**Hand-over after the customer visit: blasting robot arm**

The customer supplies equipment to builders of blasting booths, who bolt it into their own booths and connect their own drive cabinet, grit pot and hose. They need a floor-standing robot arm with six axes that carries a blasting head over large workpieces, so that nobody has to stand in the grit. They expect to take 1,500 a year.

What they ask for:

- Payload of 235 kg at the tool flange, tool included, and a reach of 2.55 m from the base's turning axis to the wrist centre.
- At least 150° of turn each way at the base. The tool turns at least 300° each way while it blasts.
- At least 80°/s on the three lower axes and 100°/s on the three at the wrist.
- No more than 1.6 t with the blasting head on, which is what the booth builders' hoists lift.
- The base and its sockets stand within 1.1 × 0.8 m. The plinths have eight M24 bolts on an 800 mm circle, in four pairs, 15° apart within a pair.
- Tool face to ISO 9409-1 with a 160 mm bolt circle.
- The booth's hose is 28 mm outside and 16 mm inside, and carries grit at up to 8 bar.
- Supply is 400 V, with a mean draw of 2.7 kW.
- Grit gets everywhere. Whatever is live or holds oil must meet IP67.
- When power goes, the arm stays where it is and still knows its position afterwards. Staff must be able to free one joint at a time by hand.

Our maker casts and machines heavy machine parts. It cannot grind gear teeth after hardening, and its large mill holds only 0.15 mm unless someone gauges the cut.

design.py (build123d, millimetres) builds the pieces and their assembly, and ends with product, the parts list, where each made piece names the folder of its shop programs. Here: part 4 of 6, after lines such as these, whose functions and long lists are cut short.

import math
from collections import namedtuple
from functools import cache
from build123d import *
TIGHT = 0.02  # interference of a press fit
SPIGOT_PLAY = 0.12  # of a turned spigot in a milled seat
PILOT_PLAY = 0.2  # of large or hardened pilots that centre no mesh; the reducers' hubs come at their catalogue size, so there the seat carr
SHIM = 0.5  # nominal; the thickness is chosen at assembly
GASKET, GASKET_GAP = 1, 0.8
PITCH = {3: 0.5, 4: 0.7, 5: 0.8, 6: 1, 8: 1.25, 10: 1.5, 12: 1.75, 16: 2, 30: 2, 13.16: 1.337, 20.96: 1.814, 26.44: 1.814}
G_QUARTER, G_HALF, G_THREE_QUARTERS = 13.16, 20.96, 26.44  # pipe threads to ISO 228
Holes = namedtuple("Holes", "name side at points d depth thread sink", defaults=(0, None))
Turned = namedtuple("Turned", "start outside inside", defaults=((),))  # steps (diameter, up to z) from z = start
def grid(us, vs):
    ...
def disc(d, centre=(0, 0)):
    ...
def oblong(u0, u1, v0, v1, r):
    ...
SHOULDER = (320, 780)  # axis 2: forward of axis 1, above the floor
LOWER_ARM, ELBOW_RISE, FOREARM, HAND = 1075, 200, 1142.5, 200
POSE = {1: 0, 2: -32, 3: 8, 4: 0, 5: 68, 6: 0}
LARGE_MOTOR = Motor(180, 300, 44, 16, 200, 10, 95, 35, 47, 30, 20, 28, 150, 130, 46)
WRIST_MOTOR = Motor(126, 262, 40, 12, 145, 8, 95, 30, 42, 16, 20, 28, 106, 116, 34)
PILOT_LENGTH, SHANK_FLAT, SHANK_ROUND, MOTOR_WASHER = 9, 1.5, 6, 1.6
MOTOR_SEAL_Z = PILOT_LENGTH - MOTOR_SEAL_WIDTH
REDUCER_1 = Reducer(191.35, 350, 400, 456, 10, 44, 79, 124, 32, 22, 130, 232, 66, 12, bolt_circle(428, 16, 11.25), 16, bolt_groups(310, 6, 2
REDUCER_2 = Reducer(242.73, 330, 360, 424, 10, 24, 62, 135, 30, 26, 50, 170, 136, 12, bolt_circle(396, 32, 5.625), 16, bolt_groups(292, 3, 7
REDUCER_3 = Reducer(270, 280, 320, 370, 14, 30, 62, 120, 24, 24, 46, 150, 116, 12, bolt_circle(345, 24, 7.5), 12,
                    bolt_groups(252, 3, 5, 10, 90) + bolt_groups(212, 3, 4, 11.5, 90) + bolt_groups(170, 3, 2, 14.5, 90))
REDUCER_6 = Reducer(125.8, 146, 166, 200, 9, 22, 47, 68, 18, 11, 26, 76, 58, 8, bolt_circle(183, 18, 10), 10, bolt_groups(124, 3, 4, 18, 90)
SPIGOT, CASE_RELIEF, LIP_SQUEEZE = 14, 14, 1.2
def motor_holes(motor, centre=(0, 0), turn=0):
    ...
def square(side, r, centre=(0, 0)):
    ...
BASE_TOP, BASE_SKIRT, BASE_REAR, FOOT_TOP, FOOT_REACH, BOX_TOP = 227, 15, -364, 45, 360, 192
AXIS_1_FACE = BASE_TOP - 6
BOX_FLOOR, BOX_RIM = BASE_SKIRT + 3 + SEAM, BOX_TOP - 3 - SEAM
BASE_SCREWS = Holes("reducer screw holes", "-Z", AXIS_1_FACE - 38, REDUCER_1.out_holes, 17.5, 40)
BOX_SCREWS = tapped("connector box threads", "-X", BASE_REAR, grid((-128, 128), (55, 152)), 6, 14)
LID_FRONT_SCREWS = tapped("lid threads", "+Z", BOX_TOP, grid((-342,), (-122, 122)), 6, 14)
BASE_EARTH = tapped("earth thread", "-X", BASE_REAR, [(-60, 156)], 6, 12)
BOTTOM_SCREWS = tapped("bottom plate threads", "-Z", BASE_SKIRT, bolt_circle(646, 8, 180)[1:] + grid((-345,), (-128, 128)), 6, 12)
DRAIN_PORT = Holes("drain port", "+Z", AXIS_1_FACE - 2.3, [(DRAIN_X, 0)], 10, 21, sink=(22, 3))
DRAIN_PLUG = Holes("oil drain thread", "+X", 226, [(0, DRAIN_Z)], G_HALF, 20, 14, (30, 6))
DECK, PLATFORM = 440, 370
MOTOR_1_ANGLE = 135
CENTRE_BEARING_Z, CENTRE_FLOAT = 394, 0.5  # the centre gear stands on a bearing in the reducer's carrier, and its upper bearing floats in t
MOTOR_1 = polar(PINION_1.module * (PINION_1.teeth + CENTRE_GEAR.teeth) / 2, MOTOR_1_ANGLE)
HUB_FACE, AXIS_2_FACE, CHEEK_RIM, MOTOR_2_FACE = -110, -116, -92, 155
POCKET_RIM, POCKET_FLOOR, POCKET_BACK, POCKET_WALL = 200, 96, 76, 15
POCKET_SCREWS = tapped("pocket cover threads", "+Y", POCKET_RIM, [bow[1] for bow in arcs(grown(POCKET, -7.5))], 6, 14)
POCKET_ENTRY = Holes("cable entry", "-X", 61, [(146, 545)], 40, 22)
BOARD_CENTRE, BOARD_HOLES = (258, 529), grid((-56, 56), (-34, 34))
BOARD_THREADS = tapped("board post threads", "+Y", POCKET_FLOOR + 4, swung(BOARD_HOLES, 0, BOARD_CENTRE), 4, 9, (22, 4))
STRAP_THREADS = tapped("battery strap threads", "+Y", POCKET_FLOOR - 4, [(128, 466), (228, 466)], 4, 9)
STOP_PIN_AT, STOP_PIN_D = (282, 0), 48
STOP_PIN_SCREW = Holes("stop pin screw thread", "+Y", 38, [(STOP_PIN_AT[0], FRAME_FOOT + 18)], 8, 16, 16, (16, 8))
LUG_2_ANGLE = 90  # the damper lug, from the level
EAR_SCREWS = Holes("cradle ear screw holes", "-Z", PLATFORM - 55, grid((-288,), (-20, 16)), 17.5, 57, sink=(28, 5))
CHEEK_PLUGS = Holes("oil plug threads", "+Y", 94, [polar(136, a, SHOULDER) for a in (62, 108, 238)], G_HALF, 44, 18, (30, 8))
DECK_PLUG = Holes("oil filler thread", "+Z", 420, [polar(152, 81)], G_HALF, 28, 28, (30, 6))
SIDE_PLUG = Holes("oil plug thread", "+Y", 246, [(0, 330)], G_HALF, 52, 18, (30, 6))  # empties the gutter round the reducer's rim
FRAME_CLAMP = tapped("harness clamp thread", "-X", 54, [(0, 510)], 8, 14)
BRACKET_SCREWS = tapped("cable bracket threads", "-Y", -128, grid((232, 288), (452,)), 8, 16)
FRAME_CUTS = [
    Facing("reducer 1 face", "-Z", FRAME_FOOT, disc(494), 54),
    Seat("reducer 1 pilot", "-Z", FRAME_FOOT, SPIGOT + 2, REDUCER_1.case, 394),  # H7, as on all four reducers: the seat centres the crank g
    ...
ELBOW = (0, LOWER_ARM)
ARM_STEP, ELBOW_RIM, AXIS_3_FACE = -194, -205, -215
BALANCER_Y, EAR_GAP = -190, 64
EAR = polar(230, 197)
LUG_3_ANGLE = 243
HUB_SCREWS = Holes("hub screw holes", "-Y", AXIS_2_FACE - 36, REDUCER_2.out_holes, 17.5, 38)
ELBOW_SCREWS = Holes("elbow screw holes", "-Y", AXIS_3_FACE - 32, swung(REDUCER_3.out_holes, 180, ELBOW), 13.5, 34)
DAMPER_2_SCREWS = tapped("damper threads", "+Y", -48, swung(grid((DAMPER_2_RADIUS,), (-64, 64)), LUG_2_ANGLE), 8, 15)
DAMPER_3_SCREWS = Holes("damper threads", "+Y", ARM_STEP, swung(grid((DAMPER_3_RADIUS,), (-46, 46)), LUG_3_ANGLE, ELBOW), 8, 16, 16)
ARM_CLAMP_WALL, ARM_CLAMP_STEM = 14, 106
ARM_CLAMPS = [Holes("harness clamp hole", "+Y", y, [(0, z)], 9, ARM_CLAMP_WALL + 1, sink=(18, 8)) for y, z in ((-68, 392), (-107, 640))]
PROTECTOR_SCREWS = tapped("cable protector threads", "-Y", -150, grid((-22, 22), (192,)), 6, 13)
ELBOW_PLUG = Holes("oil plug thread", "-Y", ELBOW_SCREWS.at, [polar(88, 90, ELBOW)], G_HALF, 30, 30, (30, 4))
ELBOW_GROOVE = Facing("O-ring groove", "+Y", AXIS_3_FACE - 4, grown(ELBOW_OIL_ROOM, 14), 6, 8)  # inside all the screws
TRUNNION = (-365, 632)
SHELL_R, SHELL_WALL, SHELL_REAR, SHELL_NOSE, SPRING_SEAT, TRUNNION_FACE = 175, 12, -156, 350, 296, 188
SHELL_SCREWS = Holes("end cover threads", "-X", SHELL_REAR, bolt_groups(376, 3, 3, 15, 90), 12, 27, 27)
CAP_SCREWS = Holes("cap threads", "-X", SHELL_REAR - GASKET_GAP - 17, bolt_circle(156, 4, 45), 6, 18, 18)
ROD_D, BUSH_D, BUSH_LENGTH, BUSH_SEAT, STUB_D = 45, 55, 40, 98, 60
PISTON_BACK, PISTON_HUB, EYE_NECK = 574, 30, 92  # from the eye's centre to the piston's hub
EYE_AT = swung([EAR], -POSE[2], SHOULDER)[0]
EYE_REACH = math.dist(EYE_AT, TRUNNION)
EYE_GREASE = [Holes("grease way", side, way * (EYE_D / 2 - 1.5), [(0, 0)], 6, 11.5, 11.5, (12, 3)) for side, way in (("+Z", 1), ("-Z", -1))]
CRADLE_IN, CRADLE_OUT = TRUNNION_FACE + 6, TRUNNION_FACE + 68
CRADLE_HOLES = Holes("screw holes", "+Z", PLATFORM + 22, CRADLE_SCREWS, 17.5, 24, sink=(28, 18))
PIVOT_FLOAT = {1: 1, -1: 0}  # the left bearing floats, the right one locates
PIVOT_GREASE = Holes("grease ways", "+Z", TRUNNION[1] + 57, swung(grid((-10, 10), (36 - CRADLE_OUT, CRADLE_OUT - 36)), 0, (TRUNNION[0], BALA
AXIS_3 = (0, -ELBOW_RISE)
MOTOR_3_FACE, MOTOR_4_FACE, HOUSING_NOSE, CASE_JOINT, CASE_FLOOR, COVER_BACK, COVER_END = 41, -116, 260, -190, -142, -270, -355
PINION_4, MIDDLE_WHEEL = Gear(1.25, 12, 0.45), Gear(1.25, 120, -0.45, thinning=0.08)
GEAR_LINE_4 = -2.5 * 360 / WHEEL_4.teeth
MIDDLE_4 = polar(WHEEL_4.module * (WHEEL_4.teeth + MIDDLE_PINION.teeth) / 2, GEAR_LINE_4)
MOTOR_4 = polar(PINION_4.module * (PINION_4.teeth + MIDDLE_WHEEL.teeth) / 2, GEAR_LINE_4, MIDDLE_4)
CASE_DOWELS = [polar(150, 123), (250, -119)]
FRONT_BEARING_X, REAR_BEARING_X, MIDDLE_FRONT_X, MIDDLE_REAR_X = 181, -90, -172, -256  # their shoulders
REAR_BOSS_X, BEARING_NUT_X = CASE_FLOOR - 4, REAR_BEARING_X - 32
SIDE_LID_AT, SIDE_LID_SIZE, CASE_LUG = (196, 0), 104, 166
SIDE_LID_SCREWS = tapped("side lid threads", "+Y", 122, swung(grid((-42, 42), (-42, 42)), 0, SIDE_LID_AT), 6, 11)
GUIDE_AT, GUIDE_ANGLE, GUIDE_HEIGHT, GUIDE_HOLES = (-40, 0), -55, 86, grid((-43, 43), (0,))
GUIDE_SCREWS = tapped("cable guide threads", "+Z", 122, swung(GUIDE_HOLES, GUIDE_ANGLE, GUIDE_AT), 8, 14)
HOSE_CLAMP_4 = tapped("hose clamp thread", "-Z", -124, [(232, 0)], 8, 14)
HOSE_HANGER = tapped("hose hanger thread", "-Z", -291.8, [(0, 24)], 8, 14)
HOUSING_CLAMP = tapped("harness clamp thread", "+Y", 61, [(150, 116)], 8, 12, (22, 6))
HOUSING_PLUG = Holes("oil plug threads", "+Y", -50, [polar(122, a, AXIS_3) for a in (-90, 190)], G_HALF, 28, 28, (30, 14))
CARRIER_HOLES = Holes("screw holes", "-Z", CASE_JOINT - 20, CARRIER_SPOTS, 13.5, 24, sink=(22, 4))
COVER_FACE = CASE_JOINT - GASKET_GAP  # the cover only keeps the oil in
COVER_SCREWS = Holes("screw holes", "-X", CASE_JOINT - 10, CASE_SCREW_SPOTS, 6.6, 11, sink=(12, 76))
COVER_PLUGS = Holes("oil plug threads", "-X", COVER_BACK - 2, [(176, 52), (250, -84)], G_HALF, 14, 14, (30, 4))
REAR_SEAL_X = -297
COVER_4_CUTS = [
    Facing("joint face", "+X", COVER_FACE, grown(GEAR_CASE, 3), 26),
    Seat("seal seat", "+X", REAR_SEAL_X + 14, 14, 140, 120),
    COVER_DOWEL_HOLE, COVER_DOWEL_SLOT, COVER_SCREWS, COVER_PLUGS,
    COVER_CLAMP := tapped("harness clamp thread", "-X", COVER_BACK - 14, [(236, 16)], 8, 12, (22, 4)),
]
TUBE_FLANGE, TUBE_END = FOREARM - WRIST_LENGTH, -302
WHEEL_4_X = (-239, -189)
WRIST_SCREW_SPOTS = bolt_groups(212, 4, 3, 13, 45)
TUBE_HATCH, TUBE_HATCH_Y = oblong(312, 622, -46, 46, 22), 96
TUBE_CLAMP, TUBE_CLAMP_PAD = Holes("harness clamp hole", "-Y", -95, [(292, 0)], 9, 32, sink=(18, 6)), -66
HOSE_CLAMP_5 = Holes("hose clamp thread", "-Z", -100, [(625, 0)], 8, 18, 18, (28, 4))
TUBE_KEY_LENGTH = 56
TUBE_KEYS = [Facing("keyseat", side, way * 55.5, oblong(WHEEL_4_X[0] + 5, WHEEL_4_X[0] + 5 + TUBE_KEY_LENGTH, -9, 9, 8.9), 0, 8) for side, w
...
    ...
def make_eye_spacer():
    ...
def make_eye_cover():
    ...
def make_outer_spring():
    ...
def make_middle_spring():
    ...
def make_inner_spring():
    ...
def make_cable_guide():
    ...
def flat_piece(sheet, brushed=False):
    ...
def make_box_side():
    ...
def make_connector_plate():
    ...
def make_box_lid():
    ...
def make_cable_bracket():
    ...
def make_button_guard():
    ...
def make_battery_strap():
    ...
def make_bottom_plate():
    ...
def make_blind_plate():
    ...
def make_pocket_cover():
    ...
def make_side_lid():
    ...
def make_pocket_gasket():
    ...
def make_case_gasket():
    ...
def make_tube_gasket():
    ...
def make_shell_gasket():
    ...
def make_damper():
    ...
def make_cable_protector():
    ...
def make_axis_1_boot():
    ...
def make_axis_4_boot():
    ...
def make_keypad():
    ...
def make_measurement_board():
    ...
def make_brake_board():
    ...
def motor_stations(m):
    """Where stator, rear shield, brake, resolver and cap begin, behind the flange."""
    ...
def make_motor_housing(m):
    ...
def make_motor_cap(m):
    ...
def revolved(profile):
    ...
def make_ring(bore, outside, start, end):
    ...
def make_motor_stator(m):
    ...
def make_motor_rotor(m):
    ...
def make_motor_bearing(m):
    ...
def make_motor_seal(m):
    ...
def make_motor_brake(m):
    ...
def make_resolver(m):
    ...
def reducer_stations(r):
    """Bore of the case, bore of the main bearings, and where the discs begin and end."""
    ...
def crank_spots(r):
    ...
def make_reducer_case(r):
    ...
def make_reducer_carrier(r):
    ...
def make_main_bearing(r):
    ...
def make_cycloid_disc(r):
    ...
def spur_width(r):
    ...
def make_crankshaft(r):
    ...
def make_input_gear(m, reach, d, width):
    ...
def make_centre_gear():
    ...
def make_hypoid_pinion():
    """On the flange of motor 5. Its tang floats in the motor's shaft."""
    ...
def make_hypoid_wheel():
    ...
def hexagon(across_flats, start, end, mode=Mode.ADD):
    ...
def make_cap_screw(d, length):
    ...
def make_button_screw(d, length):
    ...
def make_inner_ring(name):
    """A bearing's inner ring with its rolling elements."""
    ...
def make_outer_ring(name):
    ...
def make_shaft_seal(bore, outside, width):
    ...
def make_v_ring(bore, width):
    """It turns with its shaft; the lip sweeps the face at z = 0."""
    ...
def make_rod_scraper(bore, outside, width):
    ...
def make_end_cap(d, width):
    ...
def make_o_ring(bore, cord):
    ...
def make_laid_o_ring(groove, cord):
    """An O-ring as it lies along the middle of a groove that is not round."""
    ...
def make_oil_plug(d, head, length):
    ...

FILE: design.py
@cache
def make_lock_nut(d, outside, width):
    with BuildPart() as nut:
        add(spun([(d / 2, 0), (0.3 * d + 0.2 * outside, 0), (outside / 2, width / 4), (outside / 2, width), (d / 2, width)]))
        with PolarLocations(outside / 2, 4):
            Box(outside / 14, outside / 12, 3 * width, mode=Mode.SUBTRACT)
    return nut.part


@cache
def make_nut(d, across_flats, height):
    with BuildPart() as nut:
        hexagon(across_flats, 0, height)
        rod("Z", d, 0, height, mode=Mode.SUBTRACT)
    return nut.part


@cache
def make_clinch_nut(d):
    hole, body, height = CLINCH_NUTS[d]
    return revolved([(d / 2, -CLINCH_SHANK), (hole / 2 + TIGHT, -CLINCH_SHANK), (hole / 2 + TIGHT, 0), (body / 2, 0), (body / 2, height), (d / 2, height)])


def make_motor_shim(m):
    return flat_piece(Flat(SHIM, square(m.side, m.side / 6.5), [through("+Z", SHIM, [(0, 0)], m.pilot + 1), through("+Z", SHIM, motor_holes(m), m.screw + 1)]))


def make_friction_shim():
    return flat_piece(Flat(FRICTION_SHIM, disc(78), [through("+Z", FRICTION_SHIM, IDLER_SCREW_SPOTS, 13)]))


@cache
def make_washer(bore, outside, t):
    return revolved([(bore / 2, 0), (outside / 2, 0), (outside / 2, t), (bore / 2, t)])


@cache
def make_key(width, height, length):
    with BuildPart() as key:
        with BuildSketch():
            SlotOverall(length, width)
        extrude(amount=height)
    return key.part


@cache
def make_dowel(d, length):
    return revolved([(0, 0), (0.4 * d, 0), (d / 2, d / 10), (d / 2, length - d / 10), (0.4 * d, length), (0, length)])


@cache
def make_circlip(bore, outside, t):
    with BuildPart() as clip:
        add(make_washer(bore, outside, t))
        with Locations((outside / 2, 0, 0)):
            Box(20, outside / 6, 10, mode=Mode.SUBTRACT)
    return clip.part


@cache
def make_post(length):
    with BuildPart() as post:
        hexagon(7, 0, length)
        rod("Z", 4, -7, 0)
        rod("Z", 4, length - 7.5, length, mode=Mode.SUBTRACT)
    return post.part


@cache
def make_clamp(d, height, tapped_stem=False):
    """A rubber-lined clamp round a bundle along x, on a stem with an M8 stud or thread."""
    with BuildPart() as clamp:
        hexagon(13, 0, height - d / 2 - 2)
        if tapped_stem:
            rod("Z", 8, 0, 16, mode=Mode.SUBTRACT)
        else:
            rod("Z", 8, -10, 0)
        barrel("X", [(d / 2, -9, 2), (d / 2 + 5, -9, 1), (d / 2 + 5, 9, 1), (d / 2, 9, 2)], [(0, height)])
    return clamp.part


@cache
def make_grommet(bore, seat, length):
    # Drawn free: the hole squeezes its wall by 13%. Once the cables lie in it, its bore is filled with polyurethane
    return revolved([(bore / 2, 4, 2), (seat / 2 + 4, 4, 2), (seat / 2 + 4, 0), (seat / 2, 0), (seat / 2, -length, 1), (bore / 2, -length, 2)])


def make_earth_bar():
    """Along y, with its ways toward +x."""
    half = (EARTH_SCREWS.points[1][1] - EARTH_SCREWS.points[0][1]) / 2
    ways = [EARTH_PITCH * (k - (EARTH_WAYS - 1) / 2) for k in range(EARTH_WAYS)]
    with BuildPart() as bar:
        prism("Z", oblong(-6, 6, -half - 7, half + 7, 2), 0, 2)
        prism("Z", oblong(-5, 5, 9 - half, half - 9, 1), 2, 16)
        rod("Z", 6, 16, 19, grid((0,), ways))  # clamping screws
        rod("X", 5, -3, 5, grid(ways, (10,)), Mode.SUBTRACT)
        rod("Z", 6.4, 0, 2, grid((0,), (-half, half)), Mode.SUBTRACT)
    return bar.part


def make_battery():
    with BuildPart() as battery:
        pad("Z", oblong(-BATTERY[0] / 2, BATTERY[0] / 2, -BATTERY[1] / 2, BATTERY[1] / 2, 5), [(0, 0, 1.5), (BATTERY[2], 0, 1.5)])
    return battery.part


def make_lid_strip():
    with BuildPart() as strip:
        with BuildSketch(Plane.XY.offset(BOX_RIM)):
            with BuildLine():
                FilletPolyline(LID_STRIP + [(x, -y) for x, y in LID_STRIP[::-1]], radius=12)
            trace(line_width=10)
        extrude(amount=4.5)
    return strip.part


def make_power_socket():
    with BuildPart() as socket:
        prism("Z", oblong(-21.5, 21.5, -57, 57, 4), 0, 4)
        pad("Z", oblong(-21, 21, -46, 46, 5), [(4, 0, 0), (29, 0, 1)])
        rod("X", 7, -27, 27, grid((-22, 22), (16,)))
        prism("Z", oblong(-17, 17, -42, 42, 2), 0, 29, Mode.SUBTRACT)
        rod("Z", 4.5, 0, 4, SOCKET_HOLES, Mode.SUBTRACT)
    return socket.part


def make_insert_potting():
    with BuildPart() as potting:
        prism("Z", oblong(-15.5, 15.5, -40.5, 40.5, 1), INSERT_BACK - POTTING, INSERT_BACK)
    return potting.part


def make_power_insert():
    with BuildPart() as insert:
        prism("Z", oblong(-17, 17, -42, 42, 2), INSERT_BACK - POTTING, 14)
        add(make_insert_potting(), mode=Mode.SUBTRACT)  # potting shroud
        rod("Z", 2.5, 14, 24, grid((-10.5, -3.5, 3.5, 10.5), range(-35, 36, 10)))
    return insert.part


def make_signal_socket():
    return revolved([(0, -14), (8, -14), (8, 0), (11, 0), (11, 4), (6, 4), (6, 17), (4.5, 17), (4.5, 8), (0, 8)])


def make_nozzle():
    return revolved([(HOSE_BORE / 2, -NOZZLE_THREAD), (15, -NOZZLE_THREAD), (15, 0), (21, 0), (21, 14), (13, 70), (4.5, 70), (2.5, 20)])


def make_nozzle_holder():
    """The nozzle screws in at z = 0, and the liner seats in the side inlet. Its carbide elbow is drawn with it."""
    with BuildPart() as holder:
        turn(Turned(0, [(52, HOLDER_COLLAR), (HOLDER_D - PILOT_PLAY, HOLDER_LENGTH)]))
        rod("Z", 30, 0, NOZZLE_THREAD + 0.85 * NOZZLE_WASHER, mode=Mode.SUBTRACT)
        rod("Z", HOSE_BORE, 0, HOLDER_INLET + HOSE_BORE, mode=Mode.SUBTRACT)
        rod("X", LINER_BORE, -HOLDER_D / 2, -LINER_SEAT, [(0, HOLDER_INLET)], Mode.SUBTRACT)
        rod("X", HOSE_BORE, -LINER_SEAT, 0, [(0, HOLDER_INLET)], Mode.SUBTRACT)
    return holder.part


def make_swivel_shaft():
    """A cross port leads from the housing's gallery to the outlet on the axis. The head screws pass on both sides of it."""
    with BuildPart() as shaft:
        turn(Turned(ADAPTER_FACE - SWIVEL_SPIGOT, [(ADAPTER_BORE - SPIGOT_PLAY, ADAPTER_FACE), (104, ADAPTER_FACE + SWIVEL_COLLAR), (SWIVEL_SHAFT_D, HEAD_SEAT - SWIVEL_COLLAR),
                                                   (104, HEAD_SEAT), (LINER_BORE - PILOT_PLAY, HEAD_SEAT + SWIVEL_SPIGOT)]))
        rod("Z", HOSE_BORE, SWIVEL_INLET - HOSE_BORE, HEAD_SEAT + SWIVEL_SPIGOT, mode=Mode.SUBTRACT)
        rod("X", HOSE_BORE, 0, SWIVEL_SHAFT_D / 2, [(0, SWIVEL_INLET)], Mode.SUBTRACT)
        rod("Z", HEAD_SCREWS.d, ADAPTER_FACE, HEAD_SEAT, HEAD_SPOTS, Mode.SUBTRACT)
    return shaft.part


def make_swivel_housing():
    """Its gallery runs all round the shaft; linings, face seals and bearings are left undrawn."""
    bore, start, end = SWIVEL_SHAFT_D + SWIVEL_GAP, ADAPTER_FACE + SWIVEL_COLLAR + SWIVEL_GAP, HEAD_SEAT - SWIVEL_COLLAR - SWIVEL_GAP
    with BuildPart() as housing:
        turn(Turned(start, [(SWIVEL_D, end)], [(bore, SWIVEL_INLET - 9), (100, SWIVEL_INLET + 9), (bore, end)]))
        machine([SWIVEL_PORT])
        rod("X", HOSE_BORE, bore / 2, SWIVEL_D / 2, SWIVEL_PORT.points, Mode.SUBTRACT)
    return housing.part


def make_hose_coupling():
    """Its thread lies below z = 0. The hose is pushed into the socket, and four screws bite into its cover; the end of the hose is drawn with the coupling."""
    with BuildPart() as coupling:
        turn(Turned(-COUPLING_THREAD, [(G_THREE_QUARTERS, 0), (COUPLING_PIPE, COUPLING_NECK), (COUPLING_D, COUPLING_LENGTH)]))
        hexagon(46, COUPLING_NECK, COUPLING_NECK + 12)
        rod("Z", HOSE_BORE, -COUPLING_THREAD, COUPLING_LENGTH, mode=Mode.SUBTRACT)
        machine(HOSE_SCREWS)
    return coupling.part


def make_stay_grommet():
    """Drawn free: pipe and stay squeeze its wall, and the coupling's hexagon keeps it in."""
    bore, seat = (COUPLING_PIPE - 0.6) / 2, (STAY_EYE + 1) / 2
    return revolved([(bore, 4, 2), (seat + 4, 4, 2), (seat + 4, 0), (seat, 0), (seat, -STAY_T - 3, 1), (bore, -STAY_T - 3, 2)])


def make_head_liner():
    """Drawn free: the swivel's spigot presses it against the nozzle holder, and so seals both its ends."""
    return make_washer(HOSE_BORE, HOSE_D, LINER_LENGTH)


# ---- Words for the assembly and the product
def spots(link, side, at, points):
    return [link * on(side, at, spot) for spot in points]


def screws(link, holes, lift=0):
    return [link * place for place in heads(holes, lift)]


def lifted(places, z):
    return [place * Pos(0, 0, z) for place in places]


def key_place(seat, turn):
    return on(seat.side, seat.at, [sum(circle[k] for circle in seat.outline) / 4 for k in (0, 1)], turn)


def motor_bearings(place, m):
    stator, shield = motor_stations(m)[:2]
    return [place * Pos(0, 0, z) for z in (stator + 4, shield - 13)]


def motor_screws(place, m, lift=0):
    return spots(place, "-Z", -m.flange - lift, motor_holes(m))


def main_bearings(place, r):
    return [place * Pos(0, 0, z) for z in (r.hub + 1, r.length - r.bearing)]


def discs(place, r):
    first, last = reducer_stations(r)[2:]
    return [place * Pos(0, 0, z) for z in (first, (first + last) / 2)]


def where(link, x=0, y=0, z=0):
    return [round(c, 3) for c in (link * Pos(x, y, z)).position]


def way(link, side="+Z"):
    return [round(c, 6) for c in (link * Pos(outward(side))).position - link.position]


def copies(text):
    """ "Frame, Plug-3, Screw-1..4" as a list of copies."""
    names = []
    for entry in text.split(", "):
        piece, _, numbers = entry.rpartition("-")
        first, _, last = numbers.partition("..")
        names += [f"{piece}-{k}" for k in range(int(first), int(last or first) + 1)] if first.isdigit() else [entry if entry[0] == "@" else entry + "-1"]
    return names


def put(text, link=None, side="+Z", travel=100):
    return {"put": copies(text), **({"from": way(link, side), "travel": travel} if link else {})}


def steer(text, link, *moves):
    """A step along several straight moves, from its place outward."""
    return {"put": copies(text), "path": [[round(b - a, 3) for a, b in zip(where(link), where(link, *move))] for move in moves]}


def group(name, *steps):
    return {"group": name, "steps": list(steps)}


def rings(bearing, k=1):
    return f"{bearing} bearing inner-{k}, {bearing} bearing outer-{k}"


def joined(how, *pairs):
    return [[*copies(pair), how] for pair in pairs]


def made(folder, material, finish, **more):
    return {"folder": folder, "material": material, "finish": finish, **more}


def bought(name, finish, grams, **more):
    return {"bought": name, "finish": finish, "grams": grams, **more}


def stud(d, length, pitch=None):
    return {"male": True, "d": d, "pitch": pitch or PITCH[d], "from": [0, 0, 0], "to": [0, 0, -length]}


def bore_thread(d, start, end, pitch=None, spot=(0, 0)):
    return {"male": False, "d": d, "pitch": pitch or PITCH[d], "from": [*spot, start], "to": [*spot, end]}


def shaft_thread(shape, step, pitch):
    d, end = shape.outside[step]
    return {**bore_thread(d, shape.outside[step - 1][1] if step else shape.start, end, pitch), "male": True}


def threads(cuts):
    return [{"male": False, "d": f.d, "pitch": PITCH[f.d], "from": where(at), "to": where(at, z=-f.thread)} for f in cuts if isinstance(f, Holes) and f.thread for at in heads(f)]


def carrier_threads(r):
    return [bore_thread(r.out_screw, 0, r.hub - 1, spot=spot) for spot in r.out_holes]


IRON, LIGHT_ALLOY, SHEET, STAINLESS = "ductile iron", "aluminium A356", "steel DC01", "stainless steel 304"
GEAR_STEEL, ALLOY, PLAIN_STEEL, NBR, FKM = "case-hardening steel 16MnCr5", "alloy steel 42CrMo4", "steel C45", "rubber NBR", "rubber FKM"
ORANGE, GREY, OLIVE, CREAM = "#ee6a2c paint", "#a6a8ab paint", "#7d7f3a paint", "#d9d98c rubber"
ZINC, BLACK, RUBBER = "zinc steel", "blackened steel", "black rubber"
LARGE_SERVO = "AC servo motor 180 frame 400 V 5.5 kW 14 A 28 Nm (70 peak), up to 4500 rpm, with resolver, thermistor, 24 V brake and FKM shaft seal"
WRIST_SERVO = "AC servo motor 126 frame 400 V 2.8 kW 6.5 A 18 Nm (45 peak), up to 3000 rpm, with resolver, thermistor, 24 V brake and FKM shaft seal"
HAND_SERVO = "AC servo motor 112 frame 400 V 1.6 kW 4 A 6.5 Nm (18 peak), up to 4500 rpm, with resolver, thermistor, 24 V brake and FKM shaft seal"
CYCLOID_1, CYCLOID_2 = "hollow cycloidal reducer RV-320C with centre gear", "cycloidal reducer RV-550F 242.73:1"
CYCLOID_3, CYCLOID_6 = "cycloidal reducer RV-410F 270:1", "cycloidal reducer RV-70F 125.8:1"
HYPOID_SET, POWER_CONNECTOR = "hypoid reducer gear set 27:1, lapped pair", "heavy-duty bulkhead connector 16 B, 32 poles + PE, 500 V 16 A, IP67"
BLAST_SWIVEL = "side-entry rotary union DN16 12 bar for abrasives, inlet G3/4, ceramic-lined, carbide face seals"
SQUEEZE = (GASKET - GASKET_GAP) / 2

if __name__ == "__main__":
    base = Pos()
    frame = Rot(0, 0, POSE[1])
    arm = frame * Pos(point("Y", 0, SHOULDER)) * Rot(0, POSE[2], 0)
    elbow = arm * Pos(0, 0, LOWER_ARM) * Rot(0, POSE[3], 0)
    housing = elbow * Pos(0, 0, ELBOW_RISE)
    tube = housing * Rot(POSE[4], 0, 0)
    fork = tube * Pos(FOREARM, 0, 0)
    tilt = fork * Rot(0, POSE[5], 0)
    hand = tilt * Rot(POSE[6], 0, 0)
    shell = frame * Pos(point("Y", BALANCER_Y, TRUNNION)) * Rot(0, -math.degrees(math.asin((EYE_AT[1] - TRUNNION[1]) / EYE_REACH)), 0)
    eye = shell * Pos(EYE_REACH, 0, 0)

    # Places on the links
    motor = {1: frame * on("-Z", DECK, MOTOR_1, -45), 2: frame * on("-Y", MOTOR_2_FACE, SHOULDER, 180), 3: housing * on("-Y", MOTOR_3_FACE, AXIS_3),
             4: housing * on("-X", MOTOR_4_FACE, MOTOR_4), 5: fork * on("+X", MOTOR_5_FACE, turn=90), 6: tilt * on("+X", MOTOR_6_FACE)}

    rotor = {**motor, 1: frame * on("-Z", DECK, MOTOR_1, -MOTOR_1_ANGLE), 4: motor[4] * Rot(0, 0, 180 / PINION_4.teeth - GEAR_LINE_4)}
    reducer = {1: on("+Z", AXIS_1_FACE), 2: frame * on("+Y", AXIS_2_FACE, SHOULDER), 3: elbow * on("+Y", AXIS_3_FACE), 6: tilt * on("-X", AXIS_6_FACE)}
    carrier = {1: reducer[1], 2: arm * on("+Y", AXIS_2_FACE, turn=180), 3: arm * on("+Y", AXIS_3_FACE, ELBOW), 6: hand * on("-X", AXIS_6_FACE, turn=180)}
    power_socket = on("-X", BOX_REAR, POWER_SOCKET_AT)
    earth_bar = on("+Z", EARTH_SCREWS.at, [sum(pair) / 2 for pair in zip(*EARTH_SCREWS.points)])
    low_board = frame * on("+Y", BOARD_THREADS.at + LOW_POST, BOARD_CENTRE)
    high_board = low_board * Pos(0, 0, BOARD_T + HIGH_POST)
    keypad = frame * on("+Y", POCKET_RIM + GASKET_GAP + POCKET_COVER.t, BOARD_CENTRE)
    battery = screws(frame, STRAP_THREADS)[0] * Pos(50, 0, 0)
    dampers = [at * Rot(0, 0, -angle) for holes, angle in ((DAMPER_2_SCREWS, LUG_2_ANGLE), (DAMPER_3_SCREWS, LUG_3_ANGLE)) for at in screws(arm, holes)]
    pivots = [shell * on(side, 0) for side in ("+Y", "-Y")]
    ear, eye_cover = arm * on("-Y", BALANCER_Y, EAR), eye * on("-Y", 0)
    guide = housing * on("+Z", GUIDE_SCREWS.at + GUIDE_HEIGHT, GUIDE_AT, GUIDE_ANGLE)
    wheel_carrier = housing * on("+X", 0, MIDDLE_4, GEAR_LINE_4)
    middle = wheel_carrier * Rot(0, 0, 180)
    hypoid = fork * on("-Y", 0, HYPOID_AT, 180 + (GEAR_LINE_5 - 180) * (1 + IDLER.teeth / PINION_5.teeth) - POSE[5] * WHEEL_5.teeth / PINION_5.teeth)
    hypoid_cap, idler = fork * on("+Y", 0, HYPOID_AT), fork * on("-Y", 0, IDLER_AT)
    pinion_carrier = fork * on("+X", 0)
    gear_side, cable_side = tilt * on("-Y", 0), tilt * on("+Y", 0)
    flange, head = hand * on("+X", 0), hand * Pos(HEAD_X, 0, 0)
    holder, swivel = head * on("+Y", -HOLDER_INLET), tilt * on("+X", 0)
    coupling = swivel * on("+X", SWIVEL_D / 2, (0, SWIVEL_INLET))
    case_6, stay_6 = spots(reducer[6], "-Z", REDUCER_6.flange_from, REDUCER_6.case_holes[1:-1]), spots(reducer[6], "-Z", REDUCER_6.flange_from - STAY_T, STAY_SCREWS.points)
    clamp = {"base": screws(base, BASE_CLAMP)[0] * Rot(0, 0, 20), "frame": screws(frame, FRAME_CLAMP)[0] * Rot(0, 0, -90), "bracket": screws(frame, BRACKET_CLAMP)[0],
             **{name: arm * on("-Y", holes.at - ARM_CLAMP_WALL, holes.points[0], 90) for name, holes in zip(("low", "high"), ARM_CLAMPS)},
             "housing": screws(housing, HOUSING_CLAMP)[0], "cover": screws(housing, COVER_CLAMP)[0] * Rot(0, 0, 90), "tube": tube * on("+Y", TUBE_CLAMP_PAD, TUBE_CLAMP.points[0]),
             **dict(zip(("motor 6", "resolver 6"), screws(fork, FORK_CLAMP))),
             "hose hanger": screws(housing, HOSE_HANGER)[0], "hose housing": screws(housing, HOSE_CLAMP_4)[0] * Rot(0, 0, 32), "hose tube": screws(tube, HOSE_CLAMP_5)[0] * Rot(0, 0, 55)}

    def input_gear(axis, m, r):
        reach = round((motor[axis].position - reducer[axis].position).length) - r.length - 2
        return make_input_gear(m, reach, r.cranks - r.crank_gear - 1, spur_width(r))

    assembly = Compound(children=[
        # Base
        base * make_base(),  # Base-1
        *[at * make_box_side() for at in (base, Pos(0, 0, 2 * BOX_MIDDLE) * Rot(180, 0, 0))],  # Box side
        *[at * make_clinch_nut(6) for at in spots(base, "+X", BOX_REAR + 6, PLATE_SCREWS.points)],  # Clinch nut
        *[at * make_button_screw(6, 12) for at in screws(base, BOX_SCREWS, 3)],  # Box side screw
        base * make_connector_plate(),  # Connector plate-1
        *[at * make_clinch_nut(6) for at in spots(base, "+X", BOX_REAR + 3, BLIND_SPOTS) + spots(base, "-Z", BOX_TOP - 3, LID_REAR_SCREWS.points) + spots(base, "-Z", BASE_SKIRT, EARTH_SCREWS.points)],  # Clinch nut
        *[at * make_clinch_nut(4) for at in spots(power_socket, "-Z", -3, SOCKET_HOLES)],  # Small clinch nut
        *[at * make_button_screw(6, 10) for at in screws(base, PLATE_SCREWS)],  # Connector plate screw
        *[at * make_blind_plate() for at in spots(base, "-X", BOX_REAR, BLIND_CENTRES)],  # Blind plate
        *[at * make_button_screw(6, 10) for at in spots(base, "-X", BOX_REAR - 2, BLIND_SPOTS)],  # Blind plate screw
        power_socket * make_power_socket(),  # Power socket-1
        power_socket * make_power_insert(),  # Power insert-1
        power_socket * make_insert_potting(),  # Insert potting-1
        *[at * make_cap_screw(4, 10) for at in spots(power_socket, "+Z", 4, SOCKET_HOLES)],  # Socket screw
        on("-X", BOX_REAR, SIGNAL_SOCKET_AT) * make_signal_socket(),  # Signal socket-1
        on("+X", BOX_REAR + 3, SIGNAL_SOCKET_AT) * make_nut(16, 19, 3),  # Signal socket nut-1
        earth_bar * make_earth_bar(),  # Earth bar-1
        *[at * make_button_screw(6, 10) for at in screws(base, EARTH_SCREWS, 2) + screws(base, BASE_EARTH, 1)],  # Earth screw
        clamp["base"] * make_clamp(26, 52),  # Base clamp-1
        clamp["base"] * on("-Z", -CONNECTOR_PLATE.t) * make_nut(8, 13, 5),  # Clamp nut-1
        base * make_lid_strip(),  # Lid strip-1
        base * make_box_lid(),  # Box lid-1
        *[at * make_button_screw(6, 10) for at in screws(base, LID_REAR_SCREWS) + screws(base, LID_FRONT_SCREWS, 2)],  # Lid screw
        *[at * make_cap_screw(16, 65) for at in screws(base, BASE_SCREWS)],  # Base screw
        screws(base, DRAIN_PORT, 1.5)[0] * make_o_ring(16, 3),  # Drain O-ring-1
        screws(base, DRAIN_PLUG)[0] * make_oil_plug(G_HALF, 26, 10),  # Drain plug-1
        Pos(0, 0, BASE_SKIRT - BOTTOM_PLATE.t) * make_bottom_plate(),  # Bottom plate-1
        *[at * make_button_screw(6, 12) for at in screws(base, BOTTOM_SCREWS, BOTTOM_PLATE.t)],  # Bottom screw
        # Axis 1 and frame
        frame * make_frame(),  # Frame-1
        reducer[1] * make_reducer_case(REDUCER_1),  # Reducer 1 case-1
        carrier[1] * make_reducer_carrier(REDUCER_1),  # Reducer 1 carrier-1
        *[at * make_main_bearing(REDUCER_1) for at in main_bearings(carrier[1], REDUCER_1)],  # Reducer 1 main bearing
        *[at * make_cycloid_disc(REDUCER_1) for at in discs(carrier[1], REDUCER_1)],  # Reducer 1 disc
        *[at * make_crankshaft(REDUCER_1) for at in spots(carrier[1], "+Z", 0, crank_spots(REDUCER_1))],  # Reducer 1 crankshaft
        reducer[1] * Pos(0, 0, REDUCER_1.nose) * make_shaft_seal(REDUCER_1.out - LIP_SQUEEZE, REDUCER_1.out + 10, 8),  # Reducer 1 seal-1
        reducer[1] * Pos(0, 0, REDUCER_1.flange_to + 6) * make_o_ring(394.5, 3),  # Reducer 1 O-ring-1
        *[at * make_cap_screw(12, 60) for at in spots(reducer[1], "-Z", REDUCER_1.flange_from, REDUCER_1.case_holes)],  # Reducer 1 case screw
        reducer[1] * Rot(0, 0, MOTOR_1_ANGLE) * make_centre_gear(),  # Centre gear-1
        frame * Pos(0, 0, CENTRE_BEARING_Z) * make_inner_ring("61830"),  # Centre bearing inner-1
        frame * Pos(0, 0, CENTRE_BEARING_Z) * make_outer_ring("61830"),  # Centre bearing outer-1
        carrier[1] * on("-Z", REDUCER_1.length) * make_inner_ring("61830"),  # Reducer 1 centre bearing inner-1
        carrier[1] * on("-Z", REDUCER_1.length) * make_outer_ring("61830"),  # Reducer 1 centre bearing outer-1
        frame * on("-Z", AXIS_1_SEAL.at + AXIS_1_SEAL.depth) * make_shaft_seal(130, 160, 12),  # Axis 1 seal-1
        motor[1] * make_motor_housing(LARGE_MOTOR),  # Large motor housing-1
        motor[1] * make_motor_stator(LARGE_MOTOR),  # Large motor stator-1
        rotor[1] * make_motor_rotor(LARGE_MOTOR),  # Large motor rotor-1
        *[at * make_motor_bearing(LARGE_MOTOR) for at in motor_bearings(motor[1], LARGE_MOTOR)],  # Large motor bearing
        motor[1] * Pos(0, 0, MOTOR_SEAL_Z) * make_motor_seal(LARGE_MOTOR),  # Large motor seal-1
        motor[1] * make_motor_brake(LARGE_MOTOR),  # Large motor brake-1
        motor[1] * make_resolver(LARGE_MOTOR),  # Large motor resolver-1
        motor[1] * make_motor_cap(LARGE_MOTOR),  # Large motor cap-1
        motor[1] * Pos(0, 0, 4.5) * make_o_ring(89.5, 3),  # Motor O-ring-1
        *[at * make_washer(10.5, 18, MOTOR_WASHER) for at in motor_screws(motor[1], LARGE_MOTOR)],  # Motor washer
        *[at * make_cap_screw(10, 30) for at in motor_screws(motor[1], LARGE_MOTOR, MOTOR_WASHER)],  # Motor 1 screw
        rotor[1] * make_axis_1_pinion(),  # Axis 1 pinion-1
        frame * on("+Z", 0, STOP_PIN_AT) * make_stop_pin(),  # Stop pin-1
        screws(frame, STOP_PIN_SCREW)[0] * make_cap_screw(8, 16),  # Stop pin screw-1
        *[at * make_oil_plug(G_HALF, 26, 10) for at in screws(frame, CHEEK_PLUGS) + screws(frame, DECK_PLUG) + screws(frame, SIDE_PLUG)],  # Oil plug
        frame * make_axis_1_boot(),  # Axis 1 boot-1
        clamp["frame"] * make_clamp(BUNDLE_1, 54),  # Frame clamp-1
        frame * make_cable_bracket(),  # Cable bracket-1
        *[at * make_cap_screw(8, 16) for at in screws(frame, BRACKET_SCREWS, 5)],  # Bracket screw
        clamp["bracket"] * make_clamp(BUNDLE_2, 36),  # Bracket clamp-1
        clamp["bracket"] * on("-Z", -CABLE_BRACKET.t) * make_nut(8, 13, 5),  # Clamp nut-2
        # Electronics pocket
        screws(frame, POCKET_ENTRY)[0] * make_grommet(20, 43, 18),  # Pocket grommet-1
        *[at * make_post(LOW_POST) for at in screws(frame, BOARD_THREADS)],  # Low post
        low_board * make_measurement_board(),  # Measurement board-1
        *[at * make_post(HIGH_POST) for at in spots(low_board, "+Z", BOARD_T, BOARD_HOLES)],  # High post
        high_board * make_brake_board(),  # Brake board-1
        *[at * make_button_screw(4, 8) for at in spots(high_board, "+Z", BOARD_T, BOARD_HOLES)],  # Board screw
        battery * make_battery(),  # Battery-1
        battery * make_battery_strap(),  # Battery strap-1
        *[at * make_cap_screw(4, 8) for at in screws(frame, STRAP_THREADS, 1)],  # Strap screw
        frame * on("-Y", POCKET_RIM + GASKET_GAP + SQUEEZE) * make_pocket_gasket(),  # Pocket gasket-1
        frame * on("-Y", POCKET_RIM + GASKET_GAP + POCKET_COVER.t) * make_pocket_cover(),  # Pocket cover-1
        *[at * make_clinch_nut(4) for at in spots(keypad, "-Z", -POCKET_COVER.t, GUARD_HOLES)],  # Small clinch nut
        *[at * make_button_screw(6, 16) for at in screws(frame, POCKET_SCREWS, GASKET_GAP + POCKET_COVER.t)],  # Pocket screw
        keypad * make_keypad(),  # Keypad-1
        keypad * Pos(0, 0, 1.7) * make_button_guard(),  # Button guard-1
        *[at * make_button_screw(4, 8) for at in spots(keypad, "+Z", 1.7 + BUTTON_GUARD.t, GUARD_HOLES)],  # Guard screw
        # Axis 2 and lower arm
        reducer[2] * make_reducer_case(REDUCER_2),  # Reducer 2 case-1
        carrier[2] * make_reducer_carrier(REDUCER_2),  # Reducer 2 carrier-1
        *[at * make_main_bearing(REDUCER_2) for at in main_bearings(carrier[2], REDUCER_2)],  # Reducer 2 main bearing
        *[at * make_cycloid_disc(REDUCER_2) for at in discs(carrier[2], REDUCER_2)],  # Reducer 2 disc
        *[at * make_crankshaft(REDUCER_2) for at in spots(carrier[2], "+Z", 0, crank_spots(REDUCER_2))],  # Reducer 2 crankshaft
        reducer[2] * Pos(0, 0, REDUCER_2.nose) * make_shaft_seal(REDUCER_2.out - LIP_SQUEEZE, REDUCER_2.out + 10, 8),  # Reducer 2 seal-1
        reducer[2] * Pos(0, 0, REDUCER_2.flange_to + 6) * make_o_ring(354.5, 3),  # Reducer 2 O-ring-1
        *[at * make_cap_screw(12, 60) for at in spots(reducer[2], "-Z", REDUCER_2.flange_from, REDUCER_2.case_holes)],  # Reducer 2 case screw
        rotor[2] * input_gear(2, LARGE_MOTOR, REDUCER_2),  # Reducer 2 input gear-1
        motor[2] * make_motor_housing(LARGE_MOTOR),  # Large motor housing-2
        motor[2] * make_motor_stator(LARGE_MOTOR),  # Large motor stator-2
        rotor[2] * make_motor_rotor(LARGE_MOTOR),  # Large motor rotor-2
        *[at * make_motor_bearing(LARGE_MOTOR) for at in motor_bearings(motor[2], LARGE_MOTOR)],  # Large motor bearing
        motor[2] * Pos(0, 0, MOTOR_SEAL_Z) * make_motor_seal(LARGE_MOTOR),  # Large motor seal-2
        motor[2] * make_motor_brake(LARGE_MOTOR),  # Large motor brake-2
        motor[2] * make_resolver(LARGE_MOTOR),  # Large motor resolver-2
        motor[2] * make_motor_cap(LARGE_MOTOR),  # Large motor cap-2
        motor[2] * Pos(0, 0, 4.5) * make_o_ring(89.5, 3),  # Motor O-ring-2
        *[at * make_washer(10.5, 18, MOTOR_WASHER) for at in motor_screws(motor[2], LARGE_MOTOR)],  # Motor washer
        *[at * make_cap_screw(10, 30) for at in motor_screws(motor[2], LARGE_MOTOR, MOTOR_WASHER)],  # Motor 2 screw
        arm * make_lower_arm(),  # Lower arm-1
        *[at * make_cap_screw(16, 60) for at in screws(arm, HUB_SCREWS)],  # Hub screw
        *[at * make_damper() for at in dampers],  # Damper
        *[at * make_button_screw(8, 20) for at in screws(arm, DAMPER_2_SCREWS, DAMPER_FLOOR) + screws(arm, DAMPER_3_SCREWS, DAMPER_FLOOR)],  # Damper screw
        arm * make_cable_protector(),  # Cable protector-1
        *[at * make_washer(6.4, 18, 1.6) for at in screws(arm, PROTECTOR_SCREWS, 3.7)],  # Protector washer
        *[at * make_button_screw(6, 16) for at in screws(arm, PROTECTOR_SCREWS, 5.3)],  # Protector screw
        *[clamp[name] * make_clamp(BUNDLE_2, ARM_CLAMP_STEM, True) for name in ("low", "high")],  # Arm clamp
        *[screws(arm, holes)[0] * make_button_screw(8, 25) for holes in ARM_CLAMPS],  # Arm clamp screw
        *[at * make_cap_screw(12, 50) for at in screws(arm, ELBOW_SCREWS)],  # Elbow screw
        *[at * make_oil_plug(G_HALF, 26, 10) for at in screws(arm, ELBOW_PLUG)],  # Oil plug
        arm * make_laid_o_ring(ELBOW_GROOVE, 5),  # Elbow O-ring-1
        # Balancer
        frame * make_cradle(),  # Cradle-1
        *[at * make_cap_screw(16, 50) for at in screws(frame, CRADLE_HOLES)],  # Cradle screw
        *[at * make_cap_screw(16, 80) for at in screws(frame, EAR_SCREWS)],  # Cradle ear screw
        *[at * make_washer(6.2, 10, 1) for at in screws(frame, PIVOT_GREASE)],  # Grease washer
        *[at * make_cap_screw(6, 10) for at in screws(frame, PIVOT_GREASE, 1)],  # Pivot grease screw
        shell * make_balancer_shell(),  # Balancer shell-1
        *[shell * on("+X", x) * make_guide_bush() for x in (SHELL_NOSE - BUSH_SEAT, SHELL_NOSE - BUSH_LENGTH - 7)],  # Guide bush
        shell * on("+X", SHELL_NOSE - 7) * make_rod_scraper(ROD_D - 0.4, BUSH_D, 7),  # Rod wiper-1
        shell * on("-X", SPRING_SEAT) * make_outer_spring(),  # Outer spring-1
        shell * on("-X", SPRING_SEAT) * make_middle_spring(),  # Middle spring-1
        shell * on("-X", SPRING_SEAT) * make_inner_spring(),  # Inner spring-1
        shell * on("+X", SHELL_REAR - GASKET_GAP - SQUEEZE) * make_shell_gasket(),  # Shell gasket-1
        shell * make_balancer_end_cover(),  # Balancer end cover-1
        *[at * make_cap_screw(12, 40) for at in screws(shell, SHELL_SCREWS, GASKET_GAP + 16)],  # End cover screw
        shell * make_balancer_cap(),  # Balancer cap-1
        *[at * make_button_screw(6, 16) for at in screws(shell, CAP_SCREWS, 5)],  # Balancer cap screw
        *[at * make_pivot_stub() for at in pivots],  # Pivot stub
        pivots[0] * Pos(0, 0, PIVOT_BEARING_Y) * make_inner_ring("22209"),  # Pivot bearing inner-1
        pivots[0] * Pos(0, 0, PIVOT_BEARING_Y) * make_outer_ring("22209"),  # Pivot bearing outer-1
        pivots[0] * Pos(0, 0, CRADLE_IN + 3) * make_shaft_seal(60, 75, 8),  # Pivot seal-1
        pivots[1] * Pos(0, 0, PIVOT_BEARING_Y) * make_inner_ring("22209"),  # Pivot bearing inner-2
        pivots[1] * Pos(0, 0, PIVOT_BEARING_Y) * make_outer_ring("22209"),  # Pivot bearing outer-2
        pivots[1] * Pos(0, 0, CRADLE_IN + 3) * make_shaft_seal(60, 75, 8),  # Pivot seal-2
        *[at * make_ring(17, 55, PIVOT_BEARING_Y + 23, PIVOT_BEARING_Y + 28) for at in pivots],  # Pivot washer
        *[at * make_cap_screw(16, 70) for at in lifted(pivots, PIVOT_BEARING_Y + 28)],  # Pivot screw
        *[at * make_circlip(80.6, 88.4, 3) for at in [pivot * Pos(0, 0, PIVOT_BEARING_Y + 23.05 + play) for pivot, play in zip(pivots, PIVOT_FLOAT.values())]],  # Pivot circlip
        *[at * make_end_cap(85, 10) for at in lifted(pivots, CRADLE_OUT - 10)],  # Pivot cap
        eye * on("+X", 0) * make_balancer_rod(),  # Balancer rod-1
        eye * Pos(-PISTON_BACK, 0, 0) * make_piston(),  # Piston-1
        eye * on("-X", -PISTON_BACK - PISTON_HUB) * make_nut(30, 46, 30),  # Piston nut-1
        eye * make_rod_eye(),  # Rod eye-1
        ear * Pos(0, 0, -11.5) * make_inner_ring("22207"),  # Eye bearing inner-1
        ear * Pos(0, 0, -11.5) * make_outer_ring("22207"),  # Eye bearing outer-1
        ear * Pos(0, 0, -23) * make_shaft_seal(45, 65, 8),  # Eye inner seal-1
        eye_cover * make_eye_cover(),  # Eye cover-1
        eye_cover * Pos(0, 0, 18.5) * make_o_ring(68.5, 2),  # Eye O-ring-1
        *[at * make_button_screw(4, 8) for at in screws(eye_cover, EYE_COVER_HOLES)],  # Eye cover screw
        *[screws(eye, holes)[0] * make_button_screw(6, 8) for holes in EYE_GREASE],  # Eye grease screw
        ear * on("-Z", EYE_COVER_HOLES.at - 1) * make_shaft_seal(45, 62, 8),  # Eye outer seal-1
        ear * make_eye_spacer(),  # Eye spacer-1
        ear * make_eye_shaft(),  # Eye shaft-1
        ear * Pos(0, 0, 25) * make_cap_screw(12, 80),  # Eye screw-1
        ear * Pos(0, 0, 55) * make_end_cap(22, 7),  # Eye cap-1
        # Axis 3 and arm housing
        housing * make_arm_housing(),  # Arm housing-1
        reducer[3] * make_reducer_case(REDUCER_3),  # Reducer 3 case-1
        carrier[3] * make_reducer_carrier(REDUCER_3),  # Reducer 3 carrier-1
        *[at * make_main_bearing(REDUCER_3) for at in main_bearings(carrier[3], REDUCER_3)],  # Reducer 3 main bearing
        *[at * make_cycloid_disc(REDUCER_3) for at in discs(carrier[3], REDUCER_3)],  # Reducer 3 disc
        *[at * make_crankshaft(REDUCER_3) for at in spots(carrier[3], "+Z", 0, crank_spots(REDUCER_3))],  # Reducer 3 crankshaft
        reducer[3] * Pos(0, 0, REDUCER_3.nose) * make_shaft_seal(REDUCER_3.out - LIP_SQUEEZE, REDUCER_3.out + 10, 8),  # Reducer 3 seal-1
        reducer[3] * Pos(0, 0, REDUCER_3.flange_to + 6) * make_o_ring(314.5, 3),  # Reducer 3 O-ring-1
        *[at * make_cap_screw(12, 50) for at in spots(reducer[3], "-Z", REDUCER_3.flange_from, REDUCER_3.case_holes)],  # Reducer 3 case screw
        rotor[3] * input_gear(3, LARGE_MOTOR, REDUCER_3),  # Reducer 3 input gear-1
        motor[3] * make_motor_housing(LARGE_MOTOR),  # Large motor housing-3
        motor[3] * make_motor_stator(LARGE_MOTOR),  # Large motor stator-3
        rotor[3] * make_motor_rotor(LARGE_MOTOR),  # Large motor rotor-3
        *[at * make_motor_bearing(LARGE_MOTOR) for at in motor_bearings(motor[3], LARGE_MOTOR)],  # Large motor bearing
        motor[3] * Pos(0, 0, MOTOR_SEAL_Z) * make_motor_seal(LARGE_MOTOR),  # Large motor seal-3
        motor[3] * make_motor_brake(LARGE_MOTOR),  # Large motor brake-3
        motor[3] * make_resolver(LARGE_MOTOR),  # Large motor resolver-3
        motor[3] * make_motor_cap(LARGE_MOTOR),  # Large motor cap-3
        motor[3] * Pos(0, 0, 4.5) * make_o_ring(89.5, 3),  # Motor O-ring-3
        *[at * make_washer(10.5, 18, MOTOR_WASHER) for at in motor_screws(motor[3], LARGE_MOTOR)],  # Motor washer
        *[at * make_cap_screw(10, 30) for at in motor_screws(motor[3], LARGE_MOTOR, MOTOR_WASHER)],  # Motor 3 screw
        housing * on("+Y", SIDE_LID_SCREWS.at, SIDE_LID_AT) * make_side_lid(),  # Side lid-1
        *[at * make_button_screw(6, 12) for at in screws(housing, SIDE_LID_SCREWS, SIDE_LID.t)],  # Side lid screw
        guide * make_cable_guide(),  # Cable guide-1
        *[at * make_cap_screw(8, 20) for at in screws(guide, GUIDE_FOOT_HOLES)],  # Guide screw
        guide * on("+X", 0) * make_ring(BUNDLE_2, GUIDE_BORE + 0.4, -10, 10),  # Guide insert-1
        # Axis 4
        motor[4] * make_motor_housing(WRIST_MOTOR),  # Wrist motor housing-1
        motor[4] * make_motor_stator(WRIST_MOTOR),  # Wrist motor stator-1
        rotor[4] * make_motor_rotor(WRIST_MOTOR),  # Wrist motor rotor-1
        *[at * make_motor_bearing(WRIST_MOTOR) for at in motor_bearings(motor[4], WRIST_MOTOR)],  # Wrist motor bearing
        motor[4] * Pos(0, 0, MOTOR_SEAL_Z) * make_motor_seal(WRIST_MOTOR),  # Wrist motor seal-1

        motor[4] * make_motor_brake(WRIST_MOTOR),  # Wrist motor brake-1
        motor[4] * make_resolver(WRIST_MOTOR),  # Wrist motor resolver-1
        motor[4] * make_motor_cap(WRIST_MOTOR),  # Wrist motor cap-1
        motor[4] * Pos(0, 0, 4.5) * make_o_ring(89.5, 3),  # Motor O-ring-4
        *[at * make_cap_screw(8, 25) for at in motor_screws(motor[4], WRIST_MOTOR)],  # Motor 4 screw
        rotor[4] * make_axis_4_pinion(),  # Axis 4 pinion-1
        middle * make_middle_shaft(),  # Middle shaft-1
        middle * make_middle_wheel(),  # Middle wheel-1
        middle * key_place(MIDDLE_KEY, 90) * make_key(8, 7, 25),  # Middle key-1
        middle * on("-Z", MIDDLE_FRONT_X) * make_inner_ring("32005"),  # Middle bearing inner-1
        middle * on("-Z", MIDDLE_FRONT_X) * make_outer_ring("32005"),  # Middle bearing outer-1
        middle * on("+Z", MIDDLE_REAR_X) * make_inner_ring("32005"),  # Middle bearing inner-2
        middle * on("+Z", MIDDLE_REAR_X) * make_outer_ring("32005"),  # Middle bearing outer-2
        middle * on("-Z", MIDDLE_REAR_X) * make_washer(37, 46.8, SHIM),  # Middle shim-1
        middle * on("-Z", MIDDLE_REAR_X - SHIM) * make_circlip(40.6, 49.4, 1.75),  # Middle circlip-1
        wheel_carrier * make_wheel_carrier(),  # Wheel carrier-1
        *[at * make_washer(13, 20, 2) for at in screws(wheel_carrier, CARRIER_HOLES)],  # Hard washer
        *[at * make_cap_screw(12, 45) for at in screws(wheel_carrier, CARRIER_HOLES, 2)],  # Carrier screw
        *[at * make_dowel(6, 16) for at in spots(housing, "-X", CASE_JOINT + 10, CASE_DOWELS)],  # Case dowel
        housing * on("+X", COVER_FACE - SQUEEZE) * make_case_gasket(),  # Case gasket-1
        housing * make_axis_4_cover(),  # Axis 4 cover-1
        *[at * make_cap_screw(6, 20) for at in screws(housing, COVER_SCREWS)],  # Case screw
        *[at * make_oil_plug(G_HALF, 26, 10) for at in screws(housing, HOUSING_PLUG) + screws(housing, COVER_PLUGS)],  # Oil plug
        housing * on("-X", COVER_END) * make_axis_4_boot(),  # Axis 4 boot-1
        housing * on("+X", REAR_SEAL_X) * make_shaft_seal(115, 140, 12),  # Rear tube seal-1
        housing * on("-X", HOUSING_NOSE - 5) * make_shaft_seal(160, 190, 15),  # Front tube seal-1
        tube * on("+X", HOUSING_NOSE - 5) * make_v_ring(160, 8),  # V-ring-1
        tube * on("-X", HOUSING_NOSE + 3) * make_ring(140, 160, 0, 50),  # Front seal sleeve-1
        tube * on("+X", TUBE_END) * make_ring(100, 115, 0, 40),  # Rear seal sleeve-1
        clamp["cover"] * make_clamp(44, 34),  # Cover eye-1
        clamp["housing"] * make_clamp(24, 80),  # Housing clamp-1
        housing * on("+X", FRONT_BEARING_X) * make_inner_ring("32928"),  # Front tube bearing inner-1
        housing * on("+X", FRONT_BEARING_X) * make_outer_ring("32928"),  # Front tube bearing outer-1
        housing * on("-X", REAR_BEARING_X) * make_inner_ring("32926"),  # Rear tube bearing inner-1
        housing * on("-X", REAR_BEARING_X) * make_outer_ring("32926"),  # Rear tube bearing outer-1
        tube * make_tube_shaft(),  # Tube shaft-1
        tube * on("-X", BEARING_NUT_X) * make_lock_nut(130, 155, 21),  # Tube bearing nut-1
        *[at * make_key(18, 11, TUBE_KEY_LENGTH) for at in [tube * key_place(seat, 0) for seat in TUBE_KEYS]],  # Tube key
        tube * on("+X", 0) * make_axis_4_wheel(),  # Axis 4 wheel-1
        tube * on("-X", WHEEL_4_X[0]) * make_lock_nut(120, 155, 20),  # Tube nut-1
        tube * on("+Y", TUBE_HATCH_Y - SQUEEZE) * make_tube_gasket(),  # Tube gasket-1
        tube * Pos(0, GASKET_GAP, 0) * make_tube_cover(),  # Tube cover-1
        *[at * make_cap_screw(6, 16) for at in screws(tube, HATCH_COVER_SCREWS, GASKET_GAP)],  # Tube cover screw
        clamp["tube"] * make_clamp(BUNDLE_4, -TUBE_CLAMP_PAD, True),  # Tube clamp-1
        screws(tube, TUBE_CLAMP)[0] * make_button_screw(8, 40),  # Tube clamp screw-1
        *[at * make_cap_screw(12, 40) for at in spots(tube, "-X", TUBE_FLANGE - 22, WRIST_SCREW_SPOTS)],  # Wrist screw
        # Axis 5
        fork * make_wrist_fork(),  # Wrist fork-1
        motor[5] * make_motor_housing(WRIST_MOTOR),  # Wrist motor housing-2
        motor[5] * make_motor_stator(WRIST_MOTOR),  # Wrist motor stator-2
        rotor[5] * make_motor_rotor(WRIST_MOTOR),  # Wrist motor rotor-2
        *[at * make_motor_bearing(WRIST_MOTOR) for at in motor_bearings(motor[5], WRIST_MOTOR)],  # Wrist motor bearing
        motor[5] * Pos(0, 0, MOTOR_SEAL_Z) * make_motor_seal(WRIST_MOTOR),  # Wrist motor seal-2
        motor[5] * make_motor_brake(WRIST_MOTOR),  # Wrist motor brake-2
        motor[5] * make_resolver(WRIST_MOTOR),  # Wrist motor resolver-2
        motor[5] * make_motor_cap(WRIST_MOTOR),  # Wrist motor cap-2
        motor[5] * Pos(0, 0, 4.5) * make_o_ring(89.5, 3),  # Motor O-ring-5
        *[at * make_cap_screw(8, 65) for at in motor_screws(motor[5], WRIST_MOTOR)],  # Motor 5 screw
        pinion_carrier * make_pinion_carrier(),  # Pinion carrier-1
        pinion_carrier * Pos(0, 0, PINION_SEAT + 8) * make_o_ring(89.5, 3),  # Motor O-ring-6
        pinion_carrier * Pos(0, 0, PINION_SEAT - SHIM) * make_motor_shim(WRIST_MOTOR),  # Motor shim-1
        pinion_carrier * on("+Z", THRUST_FRONT_X) * make_inner_ring("31306"),  # Thrust bearing inner-1
        pinion_carrier * on("+Z", THRUST_FRONT_X) * make_outer_ring("31306"),  # Thrust bearing outer-1
        pinion_carrier * on("-Z", THRUST_REAR_X) * make_inner_ring("31306"),  # Thrust bearing inner-2
        pinion_carrier * on("-Z", THRUST_REAR_X) * make_outer_ring("31306"),  # Thrust bearing outer-2
        pinion_carrier * on("-Z", THRUST_REAR_X - BEARINGS["31306"][2]) * make_lock_nut(30, 45, 7),  # Pinion nut-1
        rotor[5] * make_hypoid_pinion(),  # Hypoid pinion-1
        hypoid * Rot(180, 0, 0) * make_hypoid_wheel(),  # Hypoid wheel-1
        hypoid * make_hypoid_shaft(),  # Hypoid shaft-1
        hypoid * key_place(HYPOID_KEY, 90) * make_key(10, 8, 80),  # Hypoid key-1
        *[at * make_washer(35.1, 45, SHIM) for at in (hypoid * on("-Z", HYPOID_SHOULDER), hypoid * on("+Z", -60))],  # Hypoid shim
        hypoid * on("-Z", -78) * make_lock_nut(35, 52, 8),  # Hypoid nut-1
        hypoid * on("-Z", PINION_5_FOOT) * make_washer(40.1, 50, PINION_5_RING),  # Pinion ring-1
        hypoid * Pos(0, 0, PINION_5_BEARING) * make_inner_ring("32008"),  # Pinion bearing inner-1
        hypoid * Pos(0, 0, PINION_5_BEARING) * make_outer_ring("32008"),  # Pinion bearing outer-1
        hypoid * on("-Z", -60) * make_inner_ring("32007"),  # Cap bearing inner-1
        hypoid * on("-Z", -60) * make_outer_ring("32007"),  # Cap bearing outer-1
        hypoid_cap * make_hypoid_cap(),  # Hypoid cap-1
        *[at * make_button_screw(8, 16) for at in screws(hypoid_cap, HYPOID_CAP_HOLES)],  # Hypoid cap screw
        hypoid_cap * Pos(0, 0, 100) * make_o_ring(116.5, 3),  # Hypoid cap O-ring-1
        hypoid_cap * Pos(0, 0, CABLE_FLOOR - 4) * make_end_cap(62, 8),  # Hypoid end cap-1
